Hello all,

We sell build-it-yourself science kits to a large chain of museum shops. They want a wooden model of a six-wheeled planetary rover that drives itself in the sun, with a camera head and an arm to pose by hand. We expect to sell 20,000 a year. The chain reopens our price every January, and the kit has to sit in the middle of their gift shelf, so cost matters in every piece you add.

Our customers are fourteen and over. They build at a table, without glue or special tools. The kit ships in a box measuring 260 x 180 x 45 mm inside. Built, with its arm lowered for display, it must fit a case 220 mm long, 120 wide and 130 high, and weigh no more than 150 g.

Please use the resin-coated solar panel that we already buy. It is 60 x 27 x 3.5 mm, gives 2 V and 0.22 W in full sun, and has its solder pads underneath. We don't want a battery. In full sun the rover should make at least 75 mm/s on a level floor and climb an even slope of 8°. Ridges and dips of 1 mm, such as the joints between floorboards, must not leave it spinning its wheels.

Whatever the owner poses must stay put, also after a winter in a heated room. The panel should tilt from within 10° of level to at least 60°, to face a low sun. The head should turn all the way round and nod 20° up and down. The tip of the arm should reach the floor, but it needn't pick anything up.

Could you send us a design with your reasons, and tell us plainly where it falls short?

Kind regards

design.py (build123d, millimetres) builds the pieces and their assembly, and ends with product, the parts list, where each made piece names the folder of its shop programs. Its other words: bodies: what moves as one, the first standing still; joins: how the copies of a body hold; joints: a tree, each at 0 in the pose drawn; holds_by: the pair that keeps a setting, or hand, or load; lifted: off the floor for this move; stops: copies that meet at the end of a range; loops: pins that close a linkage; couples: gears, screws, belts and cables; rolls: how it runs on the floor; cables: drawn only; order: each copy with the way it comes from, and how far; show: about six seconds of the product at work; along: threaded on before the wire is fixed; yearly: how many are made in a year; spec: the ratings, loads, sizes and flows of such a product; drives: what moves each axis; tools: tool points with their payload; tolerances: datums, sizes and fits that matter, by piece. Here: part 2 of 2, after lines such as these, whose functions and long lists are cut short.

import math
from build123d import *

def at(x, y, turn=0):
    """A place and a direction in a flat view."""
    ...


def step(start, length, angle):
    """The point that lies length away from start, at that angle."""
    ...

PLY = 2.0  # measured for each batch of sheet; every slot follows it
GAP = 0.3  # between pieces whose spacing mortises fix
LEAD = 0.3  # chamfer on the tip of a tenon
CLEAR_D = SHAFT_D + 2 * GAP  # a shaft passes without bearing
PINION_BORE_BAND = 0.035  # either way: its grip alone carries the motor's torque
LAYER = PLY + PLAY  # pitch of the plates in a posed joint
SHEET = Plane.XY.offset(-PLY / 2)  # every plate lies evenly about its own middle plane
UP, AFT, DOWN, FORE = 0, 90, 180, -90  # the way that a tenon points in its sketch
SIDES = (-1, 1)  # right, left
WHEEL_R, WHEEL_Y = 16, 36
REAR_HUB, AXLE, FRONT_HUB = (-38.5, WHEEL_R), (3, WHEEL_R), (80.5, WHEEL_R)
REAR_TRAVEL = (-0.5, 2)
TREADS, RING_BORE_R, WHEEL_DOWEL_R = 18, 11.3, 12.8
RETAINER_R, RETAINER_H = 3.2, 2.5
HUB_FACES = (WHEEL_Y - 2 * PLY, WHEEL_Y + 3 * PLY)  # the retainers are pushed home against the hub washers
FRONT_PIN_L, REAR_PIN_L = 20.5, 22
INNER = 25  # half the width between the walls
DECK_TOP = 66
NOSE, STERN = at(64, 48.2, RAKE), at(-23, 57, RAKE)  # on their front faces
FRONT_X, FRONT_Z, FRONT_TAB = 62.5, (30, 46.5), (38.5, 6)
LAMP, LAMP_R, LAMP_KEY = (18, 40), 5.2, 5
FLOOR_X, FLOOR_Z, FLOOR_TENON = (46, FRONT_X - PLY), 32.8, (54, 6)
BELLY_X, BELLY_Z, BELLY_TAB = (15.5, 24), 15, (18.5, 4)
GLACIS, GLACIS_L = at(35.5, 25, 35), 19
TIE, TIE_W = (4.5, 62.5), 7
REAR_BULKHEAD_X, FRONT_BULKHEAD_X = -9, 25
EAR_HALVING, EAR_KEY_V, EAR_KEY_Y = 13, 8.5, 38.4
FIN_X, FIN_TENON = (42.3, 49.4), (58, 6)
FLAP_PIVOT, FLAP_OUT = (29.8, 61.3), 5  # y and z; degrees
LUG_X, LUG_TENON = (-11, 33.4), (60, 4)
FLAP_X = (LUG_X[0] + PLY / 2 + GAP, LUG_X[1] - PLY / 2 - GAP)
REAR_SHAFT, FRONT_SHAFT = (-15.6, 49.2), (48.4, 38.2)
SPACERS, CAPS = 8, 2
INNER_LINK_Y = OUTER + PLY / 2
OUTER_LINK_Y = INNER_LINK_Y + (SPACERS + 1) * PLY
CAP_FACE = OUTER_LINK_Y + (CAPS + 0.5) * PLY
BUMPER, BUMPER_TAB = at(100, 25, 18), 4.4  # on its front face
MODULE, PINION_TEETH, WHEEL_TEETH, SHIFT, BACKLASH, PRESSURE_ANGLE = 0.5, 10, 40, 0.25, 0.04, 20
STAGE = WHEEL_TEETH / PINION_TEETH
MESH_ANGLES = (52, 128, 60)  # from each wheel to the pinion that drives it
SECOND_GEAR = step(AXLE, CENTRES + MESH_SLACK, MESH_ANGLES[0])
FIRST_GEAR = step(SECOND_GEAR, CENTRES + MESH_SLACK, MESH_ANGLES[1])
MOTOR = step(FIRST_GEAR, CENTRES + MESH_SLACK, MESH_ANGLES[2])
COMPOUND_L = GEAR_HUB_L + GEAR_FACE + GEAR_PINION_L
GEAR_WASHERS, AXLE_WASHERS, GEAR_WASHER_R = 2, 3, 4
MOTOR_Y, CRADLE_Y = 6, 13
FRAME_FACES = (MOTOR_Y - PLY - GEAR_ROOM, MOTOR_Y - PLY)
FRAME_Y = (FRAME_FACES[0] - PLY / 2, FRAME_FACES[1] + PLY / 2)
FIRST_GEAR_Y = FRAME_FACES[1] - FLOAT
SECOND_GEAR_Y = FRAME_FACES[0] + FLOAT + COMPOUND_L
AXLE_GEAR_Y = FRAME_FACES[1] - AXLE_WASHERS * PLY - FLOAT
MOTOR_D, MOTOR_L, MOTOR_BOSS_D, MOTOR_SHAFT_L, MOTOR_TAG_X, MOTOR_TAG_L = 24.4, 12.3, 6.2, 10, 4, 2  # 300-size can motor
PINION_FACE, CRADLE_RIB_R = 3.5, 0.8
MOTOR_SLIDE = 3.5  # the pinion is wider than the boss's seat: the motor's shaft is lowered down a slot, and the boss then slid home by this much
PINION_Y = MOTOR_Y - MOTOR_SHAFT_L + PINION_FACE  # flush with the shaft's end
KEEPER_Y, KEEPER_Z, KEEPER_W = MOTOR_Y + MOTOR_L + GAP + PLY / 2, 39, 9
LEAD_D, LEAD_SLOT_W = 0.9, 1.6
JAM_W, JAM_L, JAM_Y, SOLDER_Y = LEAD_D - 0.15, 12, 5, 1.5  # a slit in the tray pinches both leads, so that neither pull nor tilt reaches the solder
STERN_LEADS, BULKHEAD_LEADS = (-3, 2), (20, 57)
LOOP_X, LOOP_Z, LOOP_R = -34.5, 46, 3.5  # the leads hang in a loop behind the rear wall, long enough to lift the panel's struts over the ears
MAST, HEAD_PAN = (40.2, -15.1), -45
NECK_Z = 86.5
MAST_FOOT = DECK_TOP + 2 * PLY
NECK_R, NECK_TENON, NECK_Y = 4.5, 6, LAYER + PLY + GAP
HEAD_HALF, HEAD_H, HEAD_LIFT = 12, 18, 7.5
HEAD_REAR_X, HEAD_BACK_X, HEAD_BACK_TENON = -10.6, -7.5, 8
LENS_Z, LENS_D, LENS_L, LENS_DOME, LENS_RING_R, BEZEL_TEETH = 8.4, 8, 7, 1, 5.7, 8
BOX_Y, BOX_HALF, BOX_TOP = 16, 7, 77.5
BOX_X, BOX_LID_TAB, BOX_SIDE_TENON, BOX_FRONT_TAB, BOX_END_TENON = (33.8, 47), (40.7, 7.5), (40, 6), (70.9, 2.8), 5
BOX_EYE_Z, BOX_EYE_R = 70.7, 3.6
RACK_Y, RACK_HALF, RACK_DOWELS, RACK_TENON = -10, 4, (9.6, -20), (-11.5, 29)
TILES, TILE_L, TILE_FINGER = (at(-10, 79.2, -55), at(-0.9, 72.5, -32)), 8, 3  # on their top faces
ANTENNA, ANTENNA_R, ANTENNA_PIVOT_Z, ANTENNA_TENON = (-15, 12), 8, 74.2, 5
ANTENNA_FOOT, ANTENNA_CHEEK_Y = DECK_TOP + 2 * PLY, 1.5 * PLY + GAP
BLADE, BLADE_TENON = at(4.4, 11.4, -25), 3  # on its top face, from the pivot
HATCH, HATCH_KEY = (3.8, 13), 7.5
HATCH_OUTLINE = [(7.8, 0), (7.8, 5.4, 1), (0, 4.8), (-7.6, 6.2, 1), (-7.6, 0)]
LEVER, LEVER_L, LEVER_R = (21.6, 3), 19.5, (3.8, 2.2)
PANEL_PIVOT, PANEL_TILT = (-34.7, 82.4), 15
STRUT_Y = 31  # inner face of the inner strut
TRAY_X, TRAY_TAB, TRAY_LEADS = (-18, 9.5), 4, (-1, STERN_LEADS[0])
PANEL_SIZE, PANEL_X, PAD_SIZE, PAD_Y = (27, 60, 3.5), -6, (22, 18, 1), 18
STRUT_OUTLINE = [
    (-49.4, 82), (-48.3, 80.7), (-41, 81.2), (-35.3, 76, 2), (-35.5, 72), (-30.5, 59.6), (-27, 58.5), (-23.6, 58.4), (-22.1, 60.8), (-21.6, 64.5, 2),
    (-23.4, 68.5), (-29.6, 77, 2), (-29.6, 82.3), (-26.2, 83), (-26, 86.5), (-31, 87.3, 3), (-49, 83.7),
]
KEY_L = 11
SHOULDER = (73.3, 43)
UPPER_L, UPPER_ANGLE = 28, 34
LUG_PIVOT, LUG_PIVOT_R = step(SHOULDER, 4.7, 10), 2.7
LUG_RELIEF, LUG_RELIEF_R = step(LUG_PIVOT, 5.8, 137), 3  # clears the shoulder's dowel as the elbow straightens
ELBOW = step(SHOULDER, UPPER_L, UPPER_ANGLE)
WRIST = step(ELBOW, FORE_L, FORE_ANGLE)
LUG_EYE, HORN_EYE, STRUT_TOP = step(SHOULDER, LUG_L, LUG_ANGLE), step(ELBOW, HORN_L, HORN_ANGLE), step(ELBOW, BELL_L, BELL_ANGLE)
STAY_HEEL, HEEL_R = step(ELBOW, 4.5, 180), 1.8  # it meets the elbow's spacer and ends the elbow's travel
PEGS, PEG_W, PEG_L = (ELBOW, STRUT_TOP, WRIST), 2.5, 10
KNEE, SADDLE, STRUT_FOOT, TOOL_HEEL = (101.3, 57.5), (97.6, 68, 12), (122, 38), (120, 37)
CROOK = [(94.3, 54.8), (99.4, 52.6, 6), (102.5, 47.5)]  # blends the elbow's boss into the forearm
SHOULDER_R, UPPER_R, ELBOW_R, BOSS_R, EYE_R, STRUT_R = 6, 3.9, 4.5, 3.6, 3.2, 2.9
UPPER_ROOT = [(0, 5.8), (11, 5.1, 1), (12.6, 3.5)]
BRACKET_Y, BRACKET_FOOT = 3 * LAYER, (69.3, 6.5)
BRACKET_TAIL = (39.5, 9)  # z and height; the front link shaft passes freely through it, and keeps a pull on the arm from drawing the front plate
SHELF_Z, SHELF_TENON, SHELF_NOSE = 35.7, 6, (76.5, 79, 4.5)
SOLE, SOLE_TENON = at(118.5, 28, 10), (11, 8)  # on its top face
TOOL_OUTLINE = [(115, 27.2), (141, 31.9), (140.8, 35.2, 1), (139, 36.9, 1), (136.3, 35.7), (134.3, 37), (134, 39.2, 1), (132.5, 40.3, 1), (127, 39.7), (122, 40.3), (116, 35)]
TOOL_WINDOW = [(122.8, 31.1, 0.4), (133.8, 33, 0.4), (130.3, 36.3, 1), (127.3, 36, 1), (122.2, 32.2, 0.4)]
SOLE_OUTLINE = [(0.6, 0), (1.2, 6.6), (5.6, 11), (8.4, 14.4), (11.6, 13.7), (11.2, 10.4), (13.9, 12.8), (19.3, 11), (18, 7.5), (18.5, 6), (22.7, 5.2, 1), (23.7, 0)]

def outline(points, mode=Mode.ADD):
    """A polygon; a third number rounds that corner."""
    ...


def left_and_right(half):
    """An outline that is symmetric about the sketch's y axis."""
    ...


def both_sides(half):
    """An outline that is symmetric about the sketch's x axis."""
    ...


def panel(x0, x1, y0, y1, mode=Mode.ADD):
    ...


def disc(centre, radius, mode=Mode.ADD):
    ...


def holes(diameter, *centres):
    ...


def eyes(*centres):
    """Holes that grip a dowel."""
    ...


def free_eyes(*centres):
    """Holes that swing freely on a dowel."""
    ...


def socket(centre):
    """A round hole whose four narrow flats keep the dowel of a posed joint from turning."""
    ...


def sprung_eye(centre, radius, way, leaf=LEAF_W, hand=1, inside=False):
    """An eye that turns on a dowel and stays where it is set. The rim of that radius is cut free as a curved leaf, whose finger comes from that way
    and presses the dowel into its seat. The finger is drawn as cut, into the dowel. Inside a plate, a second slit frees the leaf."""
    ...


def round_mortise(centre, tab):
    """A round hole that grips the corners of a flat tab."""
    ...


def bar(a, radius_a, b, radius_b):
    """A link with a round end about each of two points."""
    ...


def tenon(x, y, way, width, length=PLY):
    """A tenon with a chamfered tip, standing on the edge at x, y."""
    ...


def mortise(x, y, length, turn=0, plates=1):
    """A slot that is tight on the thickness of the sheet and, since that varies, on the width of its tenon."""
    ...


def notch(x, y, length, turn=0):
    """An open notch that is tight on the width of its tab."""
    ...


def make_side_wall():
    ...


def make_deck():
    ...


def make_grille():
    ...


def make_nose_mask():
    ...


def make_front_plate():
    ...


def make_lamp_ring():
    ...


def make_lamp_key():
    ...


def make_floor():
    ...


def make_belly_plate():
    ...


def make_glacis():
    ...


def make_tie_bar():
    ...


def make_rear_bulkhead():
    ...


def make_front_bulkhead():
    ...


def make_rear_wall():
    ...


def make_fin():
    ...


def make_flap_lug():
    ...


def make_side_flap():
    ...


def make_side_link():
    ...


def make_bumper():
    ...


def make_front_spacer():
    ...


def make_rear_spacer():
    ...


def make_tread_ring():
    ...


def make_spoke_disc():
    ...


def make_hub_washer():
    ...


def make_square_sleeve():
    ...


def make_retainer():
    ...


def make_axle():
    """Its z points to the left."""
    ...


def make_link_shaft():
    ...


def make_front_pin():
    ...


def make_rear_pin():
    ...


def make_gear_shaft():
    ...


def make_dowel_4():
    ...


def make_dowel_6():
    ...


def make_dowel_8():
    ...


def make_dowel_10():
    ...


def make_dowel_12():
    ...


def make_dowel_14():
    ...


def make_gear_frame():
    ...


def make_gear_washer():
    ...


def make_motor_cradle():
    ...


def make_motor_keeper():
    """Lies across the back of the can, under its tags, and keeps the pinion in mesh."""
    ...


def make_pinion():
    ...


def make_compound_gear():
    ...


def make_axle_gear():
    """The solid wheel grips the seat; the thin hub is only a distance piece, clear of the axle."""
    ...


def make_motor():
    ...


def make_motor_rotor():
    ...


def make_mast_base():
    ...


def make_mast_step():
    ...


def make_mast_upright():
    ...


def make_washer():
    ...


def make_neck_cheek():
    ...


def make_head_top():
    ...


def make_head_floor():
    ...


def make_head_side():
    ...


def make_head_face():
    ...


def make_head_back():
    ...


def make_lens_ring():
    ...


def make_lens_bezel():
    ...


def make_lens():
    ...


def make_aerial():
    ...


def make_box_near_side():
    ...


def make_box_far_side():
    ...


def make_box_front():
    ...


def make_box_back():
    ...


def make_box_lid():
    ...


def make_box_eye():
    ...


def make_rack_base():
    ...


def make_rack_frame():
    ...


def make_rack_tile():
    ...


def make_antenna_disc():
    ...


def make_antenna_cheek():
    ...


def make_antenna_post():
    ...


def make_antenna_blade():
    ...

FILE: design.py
def make_hatch_base():
    with BuildPart() as piece:
        with BuildSketch(SHEET):
            outline(both_sides(HATCH_OUTLINE))
            mortise(0, 0, HATCH_KEY)
        extrude(amount=PLY)
    return piece.part


def make_hatch_cover():
    with BuildPart() as piece:
        with BuildSketch(SHEET):
            RectangleRounded(HATCH_KEY + 2 * PLY, 3.3 * PLY, 1)
            mortise(0, 0, HATCH_KEY)
        extrude(amount=PLY)
    return piece.part


def make_hatch_key():
    with BuildPart() as piece:
        with BuildSketch(SHEET):
            tenon(0, 0, UP, HATCH_KEY, 2 * PLY)
            tenon(0, 0, DOWN, HATCH_KEY)
        extrude(amount=PLY)
    return piece.part


def make_deck_lever():
    with BuildPart() as piece:
        with BuildSketch(SHEET):
            bar((0, 0), LEVER_R[0], (0, -LEVER_L), LEVER_R[1])
            eyes((0, 0))
        extrude(amount=PLY)
    return piece.part


# ---- Panel
def make_panel_strut():
    with BuildPart() as piece:
        with BuildSketch(SHEET):
            outline(STRUT_OUTLINE)
            with Locations(STERN):
                mortise(-PLY / 2, EAR_HALVING - 8, 16, 90)
                mortise(-PLY / 2, EAR_KEY_V, 3 * PLY)
            round_mortise(PANEL_PIVOT, TRAY_TAB)
        extrude(amount=PLY)
    return piece.part


def make_strut_key():
    with BuildPart() as piece:
        with BuildSketch(SHEET):
            outline(left_and_right([(1.5 * PLY - LEAD, 0), (1.5 * PLY, LEAD), (1.5 * PLY, KEY_L, 1)]))
            mortise(0, 0, 2 * (EAR_KEY_Y - STRUT_Y), 90)
        extrude(amount=PLY)
    return piece.part


def make_panel_tray():
    with BuildPart() as piece:
        with BuildSketch(SHEET):
            panel(*TRAY_X, GAP - STRUT_Y, STRUT_Y - GAP)
            for side, way in zip(SIDES, (DOWN, UP)):
                tenon(0, side * (STRUT_Y - GAP), way, TRAY_TAB, 2 * PLY)
            with Locations((TRAY_X[0], TRAY_LEADS[1])):  # the leads come in from the rear edge, and are drawn sideways into the slit
                SlotCenterToCenter(2 * (TRAY_LEADS[0] - TRAY_X[0]), 2 * LEAD_SLOT_W, mode=Mode.SUBTRACT)
            with Locations(at(*TRAY_LEADS, 90)):
                SlotOverall(JAM_L, JAM_W, mode=Mode.SUBTRACT)
        extrude(amount=PLY)
    return piece.part


def make_solar_panel():
    with BuildPart() as piece:
        Box(*PANEL_SIZE, align=(Align.CENTER, Align.CENTER, Align.MIN))
        fillet(piece.edges().group_by(Axis.Z)[-1], 1.2)
        with Locations((TRAY_LEADS[0] - PANEL_X, TRAY_LEADS[1])), GridLocations(0, 2 * SOLDER_Y, 1, 2):
            Box(3, 2, 0.4, align=(Align.CENTER, Align.CENTER, Align.MAX))  # solder pads
    return piece.part


def make_foam_pad():
    with BuildPart() as piece:
        Box(*PAD_SIZE, align=(Align.CENTER, Align.CENTER, Align.MIN))
    return piece.part


# ---- Arm
def make_arm_shelf():
    with BuildPart() as piece:
        with BuildSketch(SHEET):
            edge = BRACKET_Y + PLY / 2
            outline(both_sides([(FRONT_X, edge), (SHELF_NOSE[0], edge), SHELF_NOSE[1:]]))
            tenon(FRONT_X, 0, AFT, SHELF_TENON)
            for side in SIDES:
                notch(BRACKET_FOOT[0], side * BRACKET_Y, BRACKET_FOOT[1])
        extrude(amount=PLY)
    return piece.part


def make_arm_bracket():
    with BuildPart() as piece:
        with BuildSketch(SHEET):
            foot = SHELF_Z + PLY / 2
            outline([(FRONT_X, foot), (SHOULDER[0], foot), (SHOULDER[0], 47), (67, 47), (FRONT_X, FRONT_Z[1])])
            disc(SHOULDER, SHOULDER_R)
            tenon(FRONT_X - LEAD, BRACKET_TAIL[0], AFT, BRACKET_TAIL[1], FRONT_X - FRONT_SHAFT[0] + 2 * PLY)
            holes(CLEAR_D, FRONT_SHAFT)
            tenon(BRACKET_FOOT[0], foot, DOWN, BRACKET_FOOT[1])
            socket(SHOULDER)
        extrude(amount=PLY)
    return piece.part


def make_upper_arm():
    with BuildPart() as piece:
        with BuildSketch(SHEET):
            bar(SHOULDER, UPPER_R, ELBOW, UPPER_R)
            disc(SHOULDER, SHOULDER_R)
            with Locations(at(*SHOULDER, UPPER_ANGLE)):
                outline(both_sides(UPPER_ROOT))
            sprung_eye(SHOULDER, SHOULDER_R, UPPER_ANGLE - 140, hand=-1)
            eyes(LUG_PIVOT)
            round_mortise(ELBOW, PEG_W)
        extrude(amount=PLY)
    return piece.part


def make_arm_lug():
    with BuildPart() as piece:
        with BuildSketch(SHEET):
            bar(LUG_PIVOT, LUG_PIVOT_R, LUG_EYE, EYE_R)
            disc(LUG_RELIEF, LUG_RELIEF_R, Mode.SUBTRACT)
            free_eyes(LUG_PIVOT)
            eyes(LUG_EYE)
        extrude(amount=PLY)
    return piece.part


def make_arm_stay():
    with BuildPart() as piece:
        with BuildSketch(SHEET):
            bar(LUG_EYE, STRUT_R, HORN_EYE, STRUT_R)
            disc(LUG_EYE, EYE_R)
            bar(HORN_EYE, BOSS_R, STAY_HEEL, HEEL_R)
            disc(ELBOW, EYE_R, Mode.SUBTRACT)
            free_eyes(LUG_EYE, HORN_EYE)
        extrude(amount=PLY)
    return piece.part


def make_forearm():
    with BuildPart() as piece:
        with BuildSketch(SHEET):
            bar(ELBOW, ELBOW_R, HORN_EYE, BOSS_R)
            bar(KNEE, BOSS_R, WRIST, EYE_R)
            bar(KNEE, BOSS_R, STRUT_TOP, EYE_R)
            outline([ELBOW, KNEE, STRUT_TOP, step(STRUT_TOP, EYE_R, 80), SADDLE, step(HORN_EYE, BOSS_R, 60), HORN_EYE])
            outline([ELBOW, *CROOK, KNEE])
            eyes(HORN_EYE)
            for centre in PEGS:
                mortise(*centre, PEG_W)
        extrude(amount=PLY)
    return piece.part


def make_arm_peg():
    with BuildPart() as piece:
        with BuildSketch(SHEET):
            for way in (UP, DOWN):
                tenon(0, 0, way, PEG_W, PEG_L / 2)
        extrude(amount=PLY)
    return piece.part


def make_arm_spacer():
    with BuildPart() as piece:
        with BuildSketch(SHEET):
            Circle(EYE_R)
            mortise(0, 0, PEG_W)
        extrude(amount=PLY)
    return piece.part


def make_tool_side():
    with BuildPart() as piece:
        with BuildSketch(SHEET):
            outline(TOOL_OUTLINE)
            bar(WRIST, BOSS_R, TOOL_HEEL, EYE_R)
            bar(STRUT_TOP, STRUT_R, STRUT_FOOT, STRUT_R)
            with Locations(SOLE):
                panel(-8, 25, -PLY, 0, Mode.SUBTRACT)
                tenon(SOLE_TENON[0], 0, DOWN, SOLE_TENON[1])
            outline(TOOL_WINDOW, Mode.SUBTRACT)
            for centre in (STRUT_TOP, WRIST):
                round_mortise(centre, PEG_W)
        extrude(amount=PLY)
    return piece.part


def make_tool_sole():
    with BuildPart() as piece:
        with BuildSketch(SHEET):
            outline(both_sides(SOLE_OUTLINE))
            for side in SIDES:
                mortise(SOLE_TENON[0], side * 2 * LAYER, SOLE_TENON[1])
        extrude(amount=PLY)
    return piece.part


# ---- Places. A side view's x and y are the rover's x and z.
SIDE_VIEW = Rot(90, 0, 0)


def along(y, view=Location()):
    """A plate or a round piece that stands parallel to the walls, at that y."""
    return Pos(0, y, 0) * SIDE_VIEW * view


def across(view, ahead=0, y=0):
    """A plate that stands across the rover, so far ahead of that place in the side view."""
    return along(y, view) * Pos(ahead, 0) * Rot(0, 90, 0)


def lying(view, above=0, y=0):
    """A plate that lies along that place in the side view, so far above it."""
    return along(y, view) * Pos(0, above) * Rot(-90, 0, 0)


def outward(side, y, view):
    """A round piece whose z points away from the middle plane."""
    return along(side * y, view) * Rot(90 + 90 * side, 0, 0)


def handed(side):
    """Turns a plate that is drawn for the left side over to the right."""
    return Rot(0, 90 - 90 * side, 0)


def on_deck(x, y, layer):
    """A plate in that layer above the deck; layer -1 is the deck itself."""
    return Pos(x, y, DECK_TOP + (layer + 0.5) * PLY)


WHEEL_NAMES = ["rear right", "rear left", "middle right", "middle left", "front right", "front left"]
WHEELS = [(side, at(*hub, turn)) for hub, turns in ((REAR_HUB, (60, 25)), (AXLE, (99, 99)), (FRONT_HUB, (2, 20))) for side, turn in zip(SIDES, turns)]
IDLERS = (0, 1, 4, 5)
HUB_LAYERS = (-1.5, 1.5, 2.5)
LINK_Y = [side * y for side in SIDES for y in (INNER_LINK_Y, OUTER_LINK_Y)]
STACK = [k for k in range(1, SPACERS + CAPS + 2) if k != SPACERS + 1]  # layers beyond the inner link
WASHER_STACKS = [(FIRST_GEAR, -1, GEAR_WASHERS), (SECOND_GEAR, 1, GEAR_WASHERS), (AXLE, 1, AXLE_WASHERS)]  # each lies against the frame on that side
GEAR_TURNS = [MESH_ANGLES[0]]  # axle gear, second gear, first gear, pinion: each tooth meets a gap
for mesh in MESH_ANGLES:
    GEAR_TURNS.append(mesh + 180 + 180 / PINION_TEETH - STAGE * (GEAR_TURNS[-1] - mesh))
MAST_PLACE = Pos(*MAST) * Rot(0, 0, HEAD_PAN)
HEAD_PLACE = MAST_PLACE * Pos(0, 0, NECK_Z + HEAD_LIFT)
LENS_PLACE = HEAD_PLACE * across(at(HEAD_HALF, LENS_Z))
ANTENNA_VIEW = at(ANTENNA[0], ANTENNA_PIVOT_Z)
TRAY_PLACE = lying(at(*PANEL_PIVOT, PANEL_TILT))

if __name__ == "__main__":
    ring, spokes, hub_washer, sleeve, retainer = make_tread_ring(), make_spoke_disc(), make_hub_washer(), make_square_sleeve(), make_retainer()
    front_spacer, rear_spacer, washer, lamp_ring = make_front_spacer(), make_rear_spacer(), make_washer(), make_lamp_ring()
    wall, side_link, dowel_8, compound_gear, gear_washer = make_side_wall(), make_side_link(), make_dowel_8(), make_compound_gear(), make_gear_washer()
    assembly = Compound(children=[
        *[along(side * (INNER + PLY / 2)) * wall for side in SIDES],  # Side wall
        on_deck(0, 0, -1) * make_deck(),  # Deck-1
        across(NOSE, -1.5 * PLY) * make_grille(),  # Grille-1
        across(NOSE, -PLY / 2) * make_nose_mask(),  # Nose mask-1
        across(at(FRONT_X, 0), -PLY / 2) * make_front_plate(),  # Front plate-1
        *[lying(at(FRONT_X, LAMP[1]), y=side * LAMP[0]) * make_lamp_key() for side in SIDES],  # Lamp key
        *[across(at(FRONT_X, LAMP[1]), (k + 0.5) * PLY, side * LAMP[0]) * Rot(0, 0, 12 * k) * lamp_ring for side in SIDES for k in range(3)],  # Lamp ring
        Pos(0, 0, FLOOR_Z) * make_floor(),  # Floor-1
        Pos(0, 0, BELLY_Z + PLY / 2) * make_belly_plate(),  # Belly plate-1
        lying(GLACIS) * make_glacis(),  # Glacis-1
        lying(at(*TIE)) * make_tie_bar(),  # Tie bar-1
        across(at(REAR_BULKHEAD_X, 0)) * make_rear_bulkhead(),  # Rear bulkhead-1
        across(at(FRONT_BULKHEAD_X, 0)) * make_front_bulkhead(),  # Front bulkhead-1
        across(STERN, -PLY / 2) * make_rear_wall(),  # Rear wall-1
        *[across(at(x, 0)) * handed(side) * make_fin() for side in SIDES for x in FIN_X],  # Fin
        *[across(at(x, 0)) * handed(side) * make_flap_lug() for side in SIDES for x in LUG_X],  # Flap lug
        *[Pos(0, side * FLAP_PIVOT[0], FLAP_PIVOT[1]) * Rot(side * FLAP_OUT, 0, 0) * SIDE_VIEW * make_side_flap() for side in SIDES],  # Side flap
        *[along(y) * make_gear_frame() for y in FRAME_Y],  # Gear frame
        along(CRADLE_Y) * make_motor_cradle(),  # Motor cradle-1
        along(KEEPER_Y) * make_motor_keeper(),  # Motor keeper-1
        along(MOTOR_Y, at(*MOTOR)) * make_motor(),  # Motor-1
        along(MOTOR_Y, at(*MOTOR)) * make_motor_rotor(),  # Motor rotor-1
        along(PINION_Y, at(*MOTOR, GEAR_TURNS[3])) * make_pinion(),  # Pinion-1
        along(FIRST_GEAR_Y, at(*FIRST_GEAR, GEAR_TURNS[2])) * compound_gear,  # Compound gear-1
        along(SECOND_GEAR_Y, at(*SECOND_GEAR, GEAR_TURNS[1])) * compound_gear,  # Compound gear-2
        along(AXLE_GEAR_Y, at(*AXLE, GEAR_TURNS[0])) * make_axle_gear(),  # Axle gear-1
        *[along(sum(FRAME_Y) / 2, at(*centre)) * make_gear_shaft() for centre in (FIRST_GEAR, SECOND_GEAR)],  # Gear shaft
        *[along(FRAME_FACES[side > 0] - side * (k + 0.5) * PLY, at(*centre)) * gear_washer for centre, side, count in WASHER_STACKS for k in range(count)],  # Gear washer
        outward(1, 0, at(*AXLE)) * make_axle(),  # Axle-1
        *[along(0, at(*centre)) * make_link_shaft() for centre in (REAR_SHAFT, FRONT_SHAFT)],  # Link shaft
        *[along(y) * side_link for y in LINK_Y],  # Side link
        *[across(BUMPER, -PLY / 2, side * (INNER_LINK_Y + OUTER_LINK_Y) / 2) * make_bumper() for side in SIDES],  # Bumper
        *[along(side * (INNER_LINK_Y + k * PLY), at(*REAR_SHAFT, 17 * k)) * rear_spacer for side in SIDES for k in STACK],  # Rear spacer
        *[along(side * (INNER_LINK_Y + k * PLY), at(*FRONT_SHAFT, 17 * k)) * front_spacer for side in SIDES for k in STACK],  # Front spacer
        *[along(side * (WHEEL_Y + k * PLY), view) * spokes for side, view in WHEELS for k in (-0.5, 0.5)],  # Spoke disc
        *[along(side * (WHEEL_Y + k * PLY), view) * ring for side, view in WHEELS for k in (-1.5, 1.5)],  # Tread ring
        *[along(side * (WHEEL_Y + k * PLY), view) * hub_washer for side, view in WHEELS for k in HUB_LAYERS],  # Hub washer
        *[along(side * WHEEL_Y, view * at(*step((0, 0), WHEEL_DOWEL_R, a))) * dowel_8 for side, view in WHEELS for a in (0, 120, 240)],  # Dowel 8
        *[along(side * WHEEL_Y, view) * sleeve for side, view in WHEELS],  # Square sleeve
        *[along(side * (INNER + REAR_PIN_L / 2), at(*REAR_HUB)) * make_rear_pin() for side in SIDES],  # Rear pin
        *[along(side * (INNER_LINK_Y + OUTER_LINK_Y) / 2, at(*FRONT_HUB)) * make_front_pin() for side in SIDES],  # Front pin
        *[outward(side, HUB_FACES[1], view) * retainer for side, view in WHEELS],  # Retainer
        *[outward(WHEELS[w][0], HUB_FACES[0] - RETAINER_H, WHEELS[w][1]) * retainer for w in IDLERS],  # Retainer
        *[outward(side, CAP_FACE, at(*centre)) * retainer for side in SIDES for centre in (REAR_SHAFT, FRONT_SHAFT)],  # Retainer
        MAST_PLACE * on_deck(0, 0, 0) * make_mast_base(),  # Mast base-1
        MAST_PLACE * on_deck(0, 0, 1) * make_mast_step(),  # Mast step-1
        Pos(*MAST, DECK_TOP) * dowel_8,  # Dowel 8-19
        on_deck(*MAST, -2) * washer,  # Washer-1
        *[MAST_PLACE * along(side * LAYER, at(0, MAST_FOOT)) * make_mast_upright() for side in SIDES],  # Mast upright
        *[MAST_PLACE * along(side * NECK_Y, at(0, NECK_Z)) * make_neck_cheek() for side in SIDES],  # Neck cheek
        *[MAST_PLACE * along(side * (NECK_Y + PLY), at(0, NECK_Z)) * washer for side in SIDES],  # Washer
        MAST_PLACE * along(0, at(0, NECK_Z)) * make_dowel_14(),  # Dowel 14-1
        HEAD_PLACE * Pos(0, 0, PLY / 2) * make_head_floor(),  # Head floor-1
        HEAD_PLACE * Pos(0, 0, HEAD_H - PLY / 2) * make_head_top(),  # Head top-1
        *[HEAD_PLACE * along(side * (HEAD_HALF - PLY / 2)) * make_head_side() for side in SIDES],  # Head side
        HEAD_PLACE * across(at(HEAD_HALF, 0), -PLY / 2) * make_head_face(),  # Head face-1
        HEAD_PLACE * across(at(HEAD_BACK_X, 0)) * make_head_back(),  # Head back-1
        HEAD_PLACE * along(0, at(0, HEAD_H)) * make_aerial(),  # Aerial-1
        LENS_PLACE * Pos(0, 0, 2 * PLY + LENS_DOME / 2 - LENS_L) * make_lens(),  # Lens-1
        LENS_PLACE * Pos(0, 0, PLY / 2) * make_lens_ring(),  # Lens ring-1
        LENS_PLACE * Pos(0, 0, 1.5 * PLY) * make_lens_bezel(),  # Lens bezel-1
        along(BOX_Y - BOX_HALF - PLY / 2) * make_box_near_side(),  # Box near side-1
        along(BOX_Y + BOX_HALF + PLY / 2) * make_box_far_side(),  # Box far side-1
        across(at(BOX_X[0], 0), y=BOX_Y) * make_box_back(),  # Box back-1
        across(at(BOX_X[1], 0), y=BOX_Y) * make_box_front(),  # Box front-1
        Pos(0, BOX_Y, BOX_TOP - PLY / 2) * make_box_lid(),  # Box lid-1
        across(at(BOX_X[1], BOX_EYE_Z), PLY, BOX_Y) * make_box_eye(),  # Box eye-1
        across(at(BOX_X[1], BOX_EYE_Z), PLY / 2, BOX_Y) * make_dowel_4(),  # Dowel 4-1
        on_deck(0, RACK_Y, 0) * make_rack_base(),  # Rack base-1
        *[Pos(x, RACK_Y, DECK_TOP) * make_dowel_4() for x in RACK_DOWELS],  # Dowel 4
        *[along(RACK_Y + side * RACK_HALF) * make_rack_frame() for side in SIDES],  # Rack frame
        *[lying(view, -PLY / 2, RACK_Y) * make_rack_tile() for view in TILES],  # Rack tile
        *[on_deck(*ANTENNA, k) * make_antenna_disc() for k in range(2)],  # Antenna disc
        *[along(ANTENNA[1] + side * ANTENNA_CHEEK_Y, ANTENNA_VIEW) * make_antenna_cheek() for side in SIDES],  # Antenna cheek
        *[along(ANTENNA[1] + side * PLY / 2, ANTENNA_VIEW) * make_antenna_post() for side in SIDES],  # Antenna post
        lying(ANTENNA_VIEW * BLADE, -PLY / 2, ANTENNA[1]) * make_antenna_blade(),  # Antenna blade-1
        along(ANTENNA[1], ANTENNA_VIEW) * make_dowel_12(),  # Dowel 12-1
        on_deck(*HATCH, 0) * make_hatch_base(),  # Hatch base-1
        on_deck(*HATCH, 1) * make_hatch_cover(),  # Hatch cover-1
        along(HATCH[1], at(HATCH[0], DECK_TOP)) * make_hatch_key(),  # Hatch key-1
        on_deck(*LEVER, 0) * make_deck_lever(),  # Deck lever-1
        on_deck(*LEVER, 1) * washer,  # Washer-4
        on_deck(*LEVER, 0) * make_dowel_6(),  # Dowel 6-1
        *[along(side * (STRUT_Y + k * PLY)) * make_panel_strut() for side in SIDES for k in (0.5, 1.5)],  # Panel strut

        *[lying(STERN * Pos(-PLY / 2, EAR_KEY_V), y=side * STRUT_Y) * Rot(0, 0, 90 - 90 * side) * make_strut_key() for side in SIDES],  # Strut key
        TRAY_PLACE * make_panel_tray(),  # Panel tray-1
        *[TRAY_PLACE * Pos(PANEL_X, side * PAD_Y, PLY / 2) * make_foam_pad() for side in SIDES],  # Foam pad
        TRAY_PLACE * Pos(PANEL_X, 0, PLY / 2 + PAD_SIZE[2]) * make_solar_panel(),  # Solar panel-1
        Pos(0, 0, SHELF_Z) * make_arm_shelf(),  # Arm shelf-1
        *[along(side * BRACKET_Y) * make_arm_bracket() for side in SIDES],  # Arm bracket
        *[along(side * 2 * LAYER) * make_upper_arm() for side in SIDES],  # Upper arm
        *[along(side * LAYER) * make_arm_lug() for side in SIDES],  # Arm lug
        along(0) * make_arm_stay(),  # Arm stay-1
        *[along(side * LAYER) * make_forearm() for side in SIDES],  # Forearm
        *[along(side * 2 * LAYER) * make_tool_side() for side in SIDES],  # Tool side
        lying(SOLE, -PLY / 2) * make_tool_sole(),  # Tool sole-1
        along(0, at(*SHOULDER)) * make_dowel_14(),  # Dowel 14-2
        along(0, at(*LUG_PIVOT)) * make_dowel_10(),  # Dowel 10-1
        *[lying(at(*centre)) * make_arm_peg() for centre in PEGS],  # Arm peg
        *[along(0, at(*centre)) * make_dowel_6() for centre in (LUG_EYE, HORN_EYE)],  # Dowel 6
        *[along(0, at(*centre)) * make_arm_spacer() for centre in PEGS],  # Arm spacer
    ])


# ---- The product
def copies(name, *numbers):
    return [f"{name}-{k}" for k in numbers]


def pressed(these, those):
    return [[a, b, "press"] for a in these for b in those]


def put(names, way=None, travel=15):
    return {"put": names, **({"from": list(way), "travel": travel} if way else {})}


def one_by_one(names, way, travel=15):
    return [put([name], way, travel) for name in names]


def spot(place, x=0, y=0, z=0):
    return [round(v, 3) for v in (place * Pos(x, y, z)).position]


def heading(place, x=0, y=0, z=0):
    return [round(b - a, 3) for a, b in zip(spot(place), spot(place, x, y, z))]


def hinge(name, on, centre, y=0, **more):
    """A hinge whose axis lies across the rover."""
    return {"name": name, "type": "hinge", "on": on, "moves": name, "at": [centre[0], y, centre[1]], "axis": [0, 1, 0], **more}


AHEAD, ASTERN, LEFT, RIGHT, ABOVE, BELOW = (1, 0, 0), (-1, 0, 0), (0, 1, 0), (0, -1, 0), (0, 0, 1), (0, 0, -1)
HEAD_AHEAD, HEAD_LEFT, HEAD_RIGHT = heading(MAST_PLACE, x=1), heading(MAST_PLACE, y=1), heading(MAST_PLACE, y=-1)
STERN_UP, STERN_AHEAD, TRAY_UP = heading(along(0, STERN), y=1), heading(along(0, STERN), x=1), heading(TRAY_PLACE, z=1)
WALLS = copies("Side wall", 1, 2)
WHEEL_SHAFTS = ["Rear pin-1", "Rear pin-2", "Axle-1", "Axle-1", "Front pin-1", "Front pin-2"]

PLATES = [
    "Side wall", "Deck", "Grille", "Nose mask", "Front plate", "Lamp key", "Lamp ring", "Floor", "Belly plate", "Glacis", "Tie bar", "Rear bulkhead",
    "Front bulkhead", "Rear wall", "Fin", "Flap lug", "Side flap", "Gear frame", "Motor cradle", "Gear washer", "Motor keeper", "Side link", "Bumper", "Rear spacer",
    "Front spacer", "Spoke disc", "Tread ring", "Hub washer", "Mast base", "Mast step", "Washer", "Mast upright", "Neck cheek", "Head floor", "Head top", "Head side",
    "Head face", "Head back", "Aerial", "Lens ring", "Lens bezel", "Box near side", "Box far side", "Box back", "Box front", "Box lid", "Box eye",
    "Rack base", "Rack frame", "Rack tile", "Antenna disc", "Antenna cheek", "Antenna post", "Antenna blade", "Hatch base", "Hatch cover", "Hatch key",
    "Deck lever", "Panel strut", "Strut key", "Panel tray", "Arm shelf", "Arm bracket", "Upper arm", "Arm lug", "Arm stay", "Forearm",
    "Arm peg", "Arm spacer", "Tool side", "Tool sole",
]
MADE = [
    (PLATES, "plywood", "plywood"),
    ([f"Dowel {length}" for length in (4, 6, 8, 10, 12, 14)], "beech", "beech"),
    (["Axle", "Link shaft", "Front pin", "Rear pin", "Gear shaft"], "steel C45", "nickel"),
    (["Pinion", "Compound gear", "Axle gear"], "acetal (POM)", "white plastic"),
    (["Retainer", "Square sleeve"], "HDPE", "#f5c400 plastic"),
]
SOLAR_MOTOR = "solar DC motor RF-300, 2 V 55 mA, 3500 rpm"


def wheel_pieces(w):
    """The copies of wheel w: spoke discs, tread rings, dowels, hub washers, sleeve and retainers, each from the inside out."""
    two, three = (2 * w + 1, 2 * w + 2), (3 * w + 1, 3 * w + 2, 3 * w + 3)
    retainers = copies("Retainer", IDLERS.index(w) + 7, w + 1) if w in IDLERS else copies("Retainer", w + 1)
    return copies("Spoke disc", *two), copies("Tread ring", *two), copies("Dowel 8", *three), copies("Hub washer", *three), copies("Square sleeve", w + 1), retainers


def wheel_body(*numbers):
    return [name for w in numbers for kind in wheel_pieces(w) for name in kind] + [WHEEL_SHAFTS[numbers[0]]]


def wheel_joins(w):
    discs, rings, dowels, washers, sleeves, retainers = wheel_pieces(w)
    return pressed(dowels, discs + rings) + pressed(sleeves, discs) + pressed([WHEEL_SHAFTS[w]], sleeves + washers + retainers)


def wheel_steps(w):
    discs, rings, dowels, washers, sleeves, retainers = wheel_pieces(w)
    out, inward = (LEFT, RIGHT) if w % 2 else (RIGHT, LEFT)
    steps = [put(rings[:1]), put(dowels, out), *one_by_one(discs + rings[1:] + sleeves, out)]
    inner, outer, name = [washers[0], retainers[0]], washers[1:] + retainers[-1:], WHEEL_NAMES[w]
    if w not in IDLERS:  # the axle's far end stands on the bench
        return [put(washers[:1], out, 30), {"group": name, "steps": steps}, *one_by_one(["@" + name, *outer], out, 30)]
    steps += [put([WHEEL_SHAFTS[w]], out, 25), *one_by_one(inner, inward), *one_by_one(outer, out)]
    return [{"group": name, "steps": steps}, put(["@" + name], out, 30)]


def side_joins(s):
    """Links, spacers, fins, lugs and struts of side s: 0 right, 1 left."""
    two, stack, wall = (2 * s + 1, 2 * s + 2), range(len(STACK) * s + 1, len(STACK) * (s + 1) + 1), [WALLS[s]]
    links = copies("Side link", *two)
    return [
        *pressed(["Link shaft-1"], wall + links + copies("Rear spacer", *stack) + copies("Retainer", 11 + 2 * s)),
        *pressed(["Link shaft-2"], wall + links + copies("Front spacer", *stack) + copies("Retainer", 12 + 2 * s)),
        *pressed(links, copies("Bumper", s + 1)),
        *pressed(copies("Fin", *two) + copies("Flap lug", *two), wall),
        *pressed(copies("Strut key", s + 1), copies("Panel strut", *two) + ["Rear wall-1"]),
        *pressed(copies("Lamp key", s + 1), copies("Lamp ring", 3 * s + 1, 3 * s + 2, 3 * s + 3) + ["Front plate-1"]),
    ]


def side_steps(s):
    out, first = (RIGHT, LEFT)[s], len(STACK) * s + 1
    pairs = [put([f"Rear spacer-{first + k}", f"Front spacer-{first + k}"], out, 30) for k in range(len(STACK))]
    flap = [put(copies("Side flap", s + 1)), put(copies("Flap lug", 2 * s + 1), ASTERN), put(copies("Flap lug", 2 * s + 2), AHEAD)]
    return [
        put(copies("Side link", 2 * s + 1), out, 30), put(copies("Fin", 2 * s + 1, 2 * s + 2), out, 30),
        {"group": f"flap {s + 1}", "steps": flap}, put([f"@flap {s + 1}"], out, 30),
        *pairs[:SPACERS], *wheel_steps(2 + s), *wheel_steps(s), *wheel_steps(4 + s),
        put(copies("Bumper", s + 1), out, 30), put(copies("Side link", 2 * s + 2), out),
        *pairs[SPACERS:], put(copies("Retainer", 11 + 2 * s, 12 + 2 * s), out),
    ]


def lead(k, colour):
    """Lead k, from its pad under the panel, through the tray's slit, to its tag on the motor, with a slack loop for fitting and tilting the panel.
    It passes the rack in line with the tray's notch, so that the tray does not pinch it when tilted back."""
    apart = 0.6 * k
    y = STERN_LEADS[0] + apart
    stern = across(STERN, -PLY / 2) * Pos(STERN_LEADS[0], STERN_LEADS[1] + apart)
    return {"d": LEAD_D, "finish": colour, "through": [
        ["panel", spot(TRAY_PLACE, TRAY_LEADS[0], TRAY_LEADS[1] + SOLDER_Y * k, 1.5), heading(TRAY_PLACE, y=k)],
        ["panel", spot(TRAY_PLACE, TRAY_LEADS[0], TRAY_LEADS[1] + JAM_Y * k, -2), heading(TRAY_PLACE, z=-1)],
        ["frame", [LOOP_X, y, DECK_TOP + PLY], BELOW],
        ["frame", [LOOP_X - LOOP_R, y, LOOP_Z + LOOP_R], BELOW],
        ["frame", [LOOP_X, y, LOOP_Z], AHEAD],
        ["frame", [LOOP_X + LOOP_R, y, LOOP_Z + LOOP_R], ABOVE],
        ["frame", spot(stern, z=-3), STERN_AHEAD],
        ["frame", spot(stern, z=2), STERN_AHEAD],
        ["frame", [REAR_BULKHEAD_X - 2, BULKHEAD_LEADS[0], BULKHEAD_LEADS[1] + apart], AHEAD],
        ["frame", [REAR_BULKHEAD_X + 3, BULKHEAD_LEADS[0], BULKHEAD_LEADS[1] + apart], AHEAD],
        ["frame", [MOTOR[0] + k * MOTOR_TAG_X, MOTOR_Y + MOTOR_L + MOTOR_TAG_L - 0.5, MOTOR[1] + 0.9], BELOW],
    ]}


GEARBOX_STEPS = [
    put(["Gear frame-1"]), put(copies("Gear shaft", 1, 2), LEFT, 25),
    {"group": "axle", "steps": [put(["Axle-1"]), put(["Axle gear-1"], LEFT, 60)]}, put(["@axle"], LEFT, 50),
    *one_by_one([*copies("Gear washer", 1, 2), *copies("Compound gear", 2, 1), *copies("Gear washer", 4, 3, 7, 6, 5), "Gear frame-2"], LEFT, 60),
    {"group": "motor", "steps": [put(["Motor-1", "Motor rotor-1"]), *one_by_one(["Pinion-1", "Motor cradle-1"], RIGHT, 20)]},
    {"put": ["@motor"], "path": [[0, MOTOR_SLIDE, 0], [0, 0, 35]]},
    put(["Rear bulkhead-1"], ASTERN), *one_by_one(["Motor keeper-1", "Front bulkhead-1"], AHEAD, 35),
]
ARM_STEPS = [
    put(["Forearm-1"]), put([*copies("Arm peg", 1, 2, 3), "Dowel 6-3"], LEFT), put(copies("Arm spacer", 1, 2, 3), LEFT), *one_by_one(["Arm stay-1", "Forearm-2", "Dowel 6-2"], LEFT),
    put(["Arm lug-1"], RIGHT), *one_by_one(["Arm lug-2", "Dowel 10-1"], LEFT), *[put([f"{name}-{k}"], way) for name in ("Tool side", "Upper arm") for k, way in ((1, RIGHT), (2, LEFT))],
    put(["Tool sole-1"], heading(lying(SOLE), z=-1)), put(["Dowel 14-2"], LEFT),
    put(["Arm bracket-1"], RIGHT), put(["Arm bracket-2"], LEFT), put(["Arm shelf-1"], BELOW),
]
FRONT_STEPS = [
    put(["Front plate-1"]), put(copies("Lamp key", 1, 2), AHEAD), *[put(copies("Lamp ring", k, k + 3), AHEAD) for k in (1, 2, 3)],
    {"group": "arm", "steps": ARM_STEPS}, put(["@arm"], AHEAD, 25),
]
HEAD_STEPS = [
    put(["Head back-1"]), put(["Head side-1"], HEAD_RIGHT), put(["Head side-2"], HEAD_LEFT), put(["Head face-1"], HEAD_AHEAD),
    put(["Head floor-1"], BELOW), put(copies("Neck cheek", 1, 2), BELOW), *one_by_one(["Head top-1", "Aerial-1"], ABOVE),
    *one_by_one(["Lens-1", "Lens ring-1", "Lens bezel-1"], HEAD_AHEAD),
]
MAST_STEPS = [
    put(["Mast base-1"]), put(["Dowel 8-19"], ABOVE), put(["Mast step-1"], ABOVE), put(copies("Mast upright", 1, 2), ABOVE),
    {"group": "head", "steps": HEAD_STEPS}, put(["@head"], ABOVE), put(["Dowel 14-1"], HEAD_LEFT), put(["Washer-2"], HEAD_RIGHT), put(["Washer-3"], HEAD_LEFT),
]
ANTENNA_STEPS = [
    put(["Antenna post-1"]), *one_by_one(["Dowel 12-1", "Antenna post-2", "Antenna cheek-2"], LEFT), put(["Antenna cheek-1"], RIGHT),
    put(["Antenna blade-1"], heading(lying(BLADE), z=1)), *one_by_one(copies("Antenna disc", 2, 1), BELOW),
]
BOX_STEPS = [
    put(["Box front-1"]), put(["Box near side-1"], RIGHT), put(["Box far side-1"], LEFT), put(["Box back-1"], ASTERN), put(["Box lid-1"], ABOVE),
    *one_by_one(["Dowel 4-1", "Box eye-1"], AHEAD),
]
DECK_STEPS = [
    put(["Deck-1"]), put(["Dowel 4-2", "Dowel 4-3", "Dowel 6-1", "Hatch key-1"], ABOVE), put(["Rack base-1", "Hatch base-1", "Deck lever-1"], ABOVE),
    put(["Rack frame-1", "Rack frame-2", "Hatch cover-1", "Washer-4"], ABOVE), *[put([f"Rack tile-{k + 1}"], heading(lying(view), z=1)) for k, view in enumerate(TILES)],
    *[item for name, steps in (("box", BOX_STEPS), ("antenna", ANTENNA_STEPS), ("mast", MAST_STEPS)) for item in ({"group": name, "steps": steps}, put(["@" + name], ABOVE))],
    put(["Washer-1"], BELOW),
]
PANEL_STEPS = [
    put(["Panel tray-1"]), put(copies("Foam pad", 1, 2), TRAY_UP), put(["Solar panel-1"], TRAY_UP),
    *one_by_one(copies("Panel strut", 1, 2), RIGHT), *one_by_one(copies("Panel strut", 3, 4), LEFT),
]

product = {
    "name": "Wooden solar rover",
    "yearly": 20000,
    "pieces": {
        **{name: {"folder": name.lower().replace(" ", "_"), "material": material, "finish": finish} for names, material, finish in MADE for name in names},
        "Motor": {"bought": SOLAR_MOTOR, "material": "steel", "finish": "zinc steel", "grams": 20},
        "Motor rotor": {"bought": SOLAR_MOTOR, "material": "steel", "finish": "steel", "grams": 0.5},
        "Solar panel": {"bought": "resin-coated solar panel 60 x 27, 2 V 0.22 W", "material": "epoxy", "finish": "#0b0d14 plastic", "grams": 7},
        "Foam pad": {"bought": "double-sided foam tape 22 x 18 x 1", "material": "foam", "finish": "black foam", "grams": 0.1},
        "Lens": {"bought": "acrylic rod lens 8 x 7, plano-convex, smoked", "material": "acrylic", "finish": "#120c0a plastic", "grams": 0.3},
    },
    "bodies": {
        "frame": WALLS,
        "axle": wheel_body(2, 3) + ["Axle gear-1"],
        **{WHEEL_NAMES[w] + " wheel": wheel_body(w) for w in IDLERS},
        "second gear": ["Compound gear-2"],
        "first gear": ["Compound gear-1"],
        "rotor": ["Motor rotor-1", "Pinion-1"],
        "shoulder": [*copies("Upper arm", 1, 2), "Dowel 10-1"],
        "elbow": [*copies("Forearm", 1, 2), *copies("Tool side", 1, 2), "Tool sole-1", *copies("Arm peg", 1, 2, 3), *copies("Arm spacer", 1, 2, 3), "Dowel 6-3"],
        "lug": [*copies("Arm lug", 1, 2), "Dowel 6-2"],
        "stay": ["Arm stay-1"],
        "head pan": ["Mast base-1", "Mast step-1", *copies("Mast upright", 1, 2), "Dowel 8-19", "Dowel 14-1", *copies("Washer", 1, 2, 3)],
        "head tilt": [
            *copies("Neck cheek", 1, 2), *copies("Head side", 1, 2), "Head floor-1", "Head top-1", "Head face-1",
            "Head back-1", "Aerial-1", "Lens-1", "Lens ring-1", "Lens bezel-1",
        ],
        "antenna": [*copies("Antenna post", 1, 2), "Antenna blade-1"],
        "panel": ["Panel tray-1", *copies("Foam pad", 1, 2), "Solar panel-1"],
        "right flap": ["Side flap-1"],
        "left flap": ["Side flap-2"],
    },
    "joins": [
        *pressed(["Deck-1", "Nose mask-1", "Floor-1", "Belly plate-1", "Glacis-1", "Tie bar-1", "Rear bulkhead-1", "Front bulkhead-1", "Rear wall-1"], WALLS),
        *pressed(["Gear frame-1", "Gear frame-2", "Motor cradle-1", "Motor keeper-1"], ["Rear bulkhead-1", "Front bulkhead-1"]),
        *pressed(copies("Gear shaft", 1, 2), copies("Gear frame", 1, 2)),
        ["Motor-1", "Motor cradle-1", "press"], ["Motor rotor-1", "Pinion-1", "press"], ["Axle-1", "Axle gear-1", "press"],
        *[join for w in range(6) for join in wheel_joins(w)], *side_joins(0), *side_joins(1),
        *pressed(["Dowel 8-19"], ["Mast base-1", "Mast step-1", "Washer-1"]), *pressed(copies("Mast upright", 1, 2), ["Mast base-1", "Mast step-1"]),
        *pressed(["Dowel 14-1"], copies("Mast upright", 1, 2) + copies("Washer", 2, 3)), *pressed(copies("Neck cheek", 1, 2), ["Head floor-1"]),
        *pressed(["Head floor-1", "Head top-1"], ["Head side-1", "Head side-2", "Head face-1"]), *pressed(["Head back-1"], copies("Head side", 1, 2)),
        ["Aerial-1", "Head top-1", "press"], *pressed(["Lens-1"], ["Head face-1", "Lens ring-1", "Lens bezel-1"]),
        *pressed(["Box near side-1", "Box front-1", "Box back-1", "Dowel 4-2", "Dowel 4-3", "Dowel 6-1", "Hatch key-1"], ["Deck-1"]),
        *pressed(["Box near side-1", "Box far side-1", "Box back-1"], ["Box lid-1"]), *pressed(["Dowel 4-1"], ["Box front-1", "Box eye-1"]),
        *pressed(copies("Dowel 4", 2, 3) + copies("Rack frame", 1, 2), ["Rack base-1"]), *pressed(copies("Rack frame", 1, 2), copies("Rack tile", 1, 2)),
        *pressed(copies("Antenna cheek", 1, 2), ["Antenna disc-1", "Antenna disc-2", "Deck-1", "Dowel 12-1"]), *pressed(copies("Antenna post", 1, 2), ["Antenna blade-1"]),
        *pressed(["Hatch key-1"], ["Hatch base-1", "Hatch cover-1"]),
        *pressed(["Dowel 6-1"], ["Deck lever-1", "Washer-4"]),  # an ornament on one dowel: a firm finger can turn it
        *[[pad, other, "glue"] for pad in copies("Foam pad", 1, 2) for other in ("Panel tray-1", "Solar panel-1")],  # the tape is self-adhesive
        *pressed(["Floor-1", "Arm shelf-1", *copies("Arm bracket", 1, 2)], ["Front plate-1"]), *pressed(["Dowel 14-2"], copies("Arm bracket", 1, 2)), *pressed(["Dowel 10-1"], copies("Upper arm", 1, 2)),
        *pressed([*copies("Arm peg", 1, 2, 3), "Dowel 6-3"], copies("Forearm", 1, 2)), *[[f"Arm peg-{k}", f"Arm spacer-{k}", "press"] for k in (1, 2, 3)],
        *pressed([*copies("Arm peg", 2, 3), "Tool sole-1"], copies("Tool side", 1, 2)), *pressed(["Dowel 6-2"], copies("Arm lug", 1, 2)),
    ],
    "joints": [
        hinge("axle", "frame", AXLE),
        *[  # the floor carries each rear wheel, and lifts it in its slots
            {**hinge(WHEEL_NAMES[w] + " wheel", "frame", REAR_HUB, SIDES[w] * WHEEL_Y), "type": "turn-slide", "axis": ABOVE, "about": LEFT, "range": REAR_TRAVEL, "holds_by": "load", "lifted": True}
            for w in (0, 1)
        ],
        *[hinge(WHEEL_NAMES[w] + " wheel", "frame", FRONT_HUB, SIDES[w % 2] * WHEEL_Y) for w in (4, 5)],
        hinge("second gear", "frame", SECOND_GEAR, SECOND_GEAR_Y - COMPOUND_L / 2),
        hinge("first gear", "frame", FIRST_GEAR, FIRST_GEAR_Y - COMPOUND_L / 2),
        hinge("rotor", "frame", MOTOR, MOTOR_Y),
        # The two leaves press with 8.6 N each and hold 17 N mm, 6 in the loosest kit; the arm's weight asks 2.3 at most.
        hinge("shoulder", "frame", SHOULDER, range=[-68, 44], lifted=True, holds_by=["Dowel 14-2", "Upper arm-1"]),  # the tool meets the floor at 27
        hinge("elbow", "shoulder", ELBOW, range=[-132, 0], holds_by=["Arm peg-1", "Upper arm-1"]),
        hinge("lug", "shoulder", LUG_PIVOT),
        hinge("stay", "lug", LUG_EYE),
        {"name": "head pan", "type": "hinge", "on": "frame", "moves": "head pan", "at": [*MAST, DECK_TOP], "axis": ABOVE, "holds_by": ["Dowel 8-19", "Deck-1"]},
        {"name": "head tilt", "type": "hinge", "on": "head pan", "moves": "head tilt", "at": [*MAST, NECK_Z], "axis": HEAD_LEFT, "range": [-24, 24], "holds_by": ["Dowel 14-1", "Neck cheek-1"]},
        hinge("antenna", "frame", (ANTENNA[0], ANTENNA_PIVOT_Z), ANTENNA[1], range=[-29, 26.5], holds_by=["Dowel 12-1", "Antenna post-1"]),
        hinge("panel", "frame", PANEL_PIVOT, range=[-75, 10], holds_by=["Panel tray-1", "Panel strut-1"]),
        *[
            {"name": name, "type": "hinge", "on": "frame", "moves": name, "at": [sum(FLAP_X) / 2, side * FLAP_PIVOT[0], FLAP_PIVOT[1]], "axis": [side, 0, 0], "range": [-3, 188], "holds_by": [flap, lug]}
            for side, name, flap, lug in ((-1, "right flap", "Side flap-1", "Flap lug-1"), (1, "left flap", "Side flap-2", "Flap lug-3"))
        ],
    ],
    "stops": [
        {"joint": "shoulder", "at": -68, "between": ["Forearm-1", "Nose mask-1"]},
        {"joint": "shoulder", "at": 44, "between": ["Upper arm-1", "Arm shelf-1"]},
        {"joint": "elbow", "at": -132, "between": ["Upper arm-1", "Tool side-1"]},
        {"joint": "elbow", "at": 0, "between": ["Arm stay-1", "Arm spacer-1"]},
        *[{"joint": "head tilt", "at": end, "between": ["Head floor-1", "Mast upright-1"]} for end in (-24, 24)],
        {"joint": "antenna", "at": 26.5, "between": ["Antenna blade-1", "Hatch cover-1"]},
        {"joint": "antenna", "at": -29, "between": ["Antenna blade-1", "Panel tray-1"]},
        {"joint": "panel", "at": -75, "between": ["Panel tray-1", "Rack base-1"]},
    ],
    "loops": [{"between": ["stay", "elbow"], "at": [HORN_EYE[0], 0, HORN_EYE[1]], "axis": LEFT}],
    "couples": [
        {"follows": "second gear", "drive": "axle", "ratio": -STAGE, "between": ["Compound gear-2", "Axle gear-1"]},
        {"follows": "first gear", "drive": "second gear", "ratio": -STAGE, "between": ["Compound gear-1", "Compound gear-2"]},
        {"follows": "rotor", "drive": "first gear", "ratio": -STAGE, "between": ["Pinion-1", "Compound gear-1"]},
    ],
    # 0.15 mN m at 3500 rpm, through 64 to 1 at 73%: 7 mN m at 55 rpm, which is 92 mm/s. Stalled on the panel's 0.11 A it gives 19 mN m.
    "drives": [{"joint": "axle", "by": ["Motor-1", "Motor rotor-1"], "rated": 0.007, "peak": 0.019, "speed": 328}],
    "rolls": {
        "along": AHEAD, "driven_by": "axle",
        "wheels": [[joint, f"Spoke disc-{2 * w + 2}"] for w, joint in enumerate(("rear right wheel.turn", "rear left wheel.turn", "axle", "axle", "front right wheel", "front left wheel"))],
    },
    "tools": [{"on": "Tool sole-1", "at": spot(lying(SOLE), SOLE_OUTLINE[-1][0]), "payload_kg": 0}],
    # One rail: the panel, 2 V and 0.11 A in full sun. The red and the black lead (0.14 mm2) come soldered to it and to the motor's two tags,
    # the way round that drives forward. There is no driver, switch or sensor: the panel limits the stall current, and shade stops the rover.
    # The leads are laid in their slots before the deck goes on. A knot inside the rear wall takes any pull off the tags; it is not drawn
    "cables": [lead(1, "red plastic"), lead(-1, "black plastic")],
    "order": [
        {"group": "panel", "steps": PANEL_STEPS},  # first, so that the tray's slit guards the solder while the motor is built in
        put(["Side wall-1"]), {"group": "gearbox", "steps": GEARBOX_STEPS}, put(["@gearbox"], LEFT, 30),
        *one_by_one(["Tie bar-1", "Glacis-1", "Floor-1", "Grille-1", "Nose mask-1", "Side wall-2"], LEFT, 60),
        put(["Belly plate-1"], BELOW), put(["Rear wall-1"], STERN_UP, 30),
        {"group": "front", "steps": FRONT_STEPS}, put(["@front"], AHEAD, 25),
        put(copies("Link shaft", 1, 2), LEFT, 90),  # while the body is open, and the brackets' tails in view
        {"group": "deck", "steps": DECK_STEPS}, put(["@deck"], ABOVE),
        put(["@panel"], STERN_UP, 25), put(["Strut key-1"], RIGHT), put(["Strut key-2"], LEFT),
        *side_steps(0), *side_steps(1),
    ],
    # Only the axle is driven: a hand sets every other joint.
    "show": [
        {"move": {"panel": -20, "head pan": 45, "antenna": 20}, "seconds": 1},
        {"move": {"axle": 540}, "seconds": 1.65, "steady": True},
        {"move": {"shoulder": -15, "elbow": -66, "head tilt": -20, "right flap": 80, "left flap": 80}, "seconds": 1.2},
        {"move": {"shoulder": 22, "elbow": -8, "head tilt": 22}, "seconds": 1.2},
        {"move": {"shoulder": 0, "elbow": 0, "head tilt": 0, "head pan": 0, "right flap": 0, "left flap": 0, "panel": 0, "antenna": 0}, "seconds": 1},
    ],
    "tolerances": {"Pinion": {"features": [{"at": [0, 0, PINION_FACE / 2], "size": [-PINION_BORE_BAND, PINION_BORE_BAND]}]}},
    "spec": {"size": [200, 110, 118], "grams": 130, "volts": 2, "watts": 0.22},
}
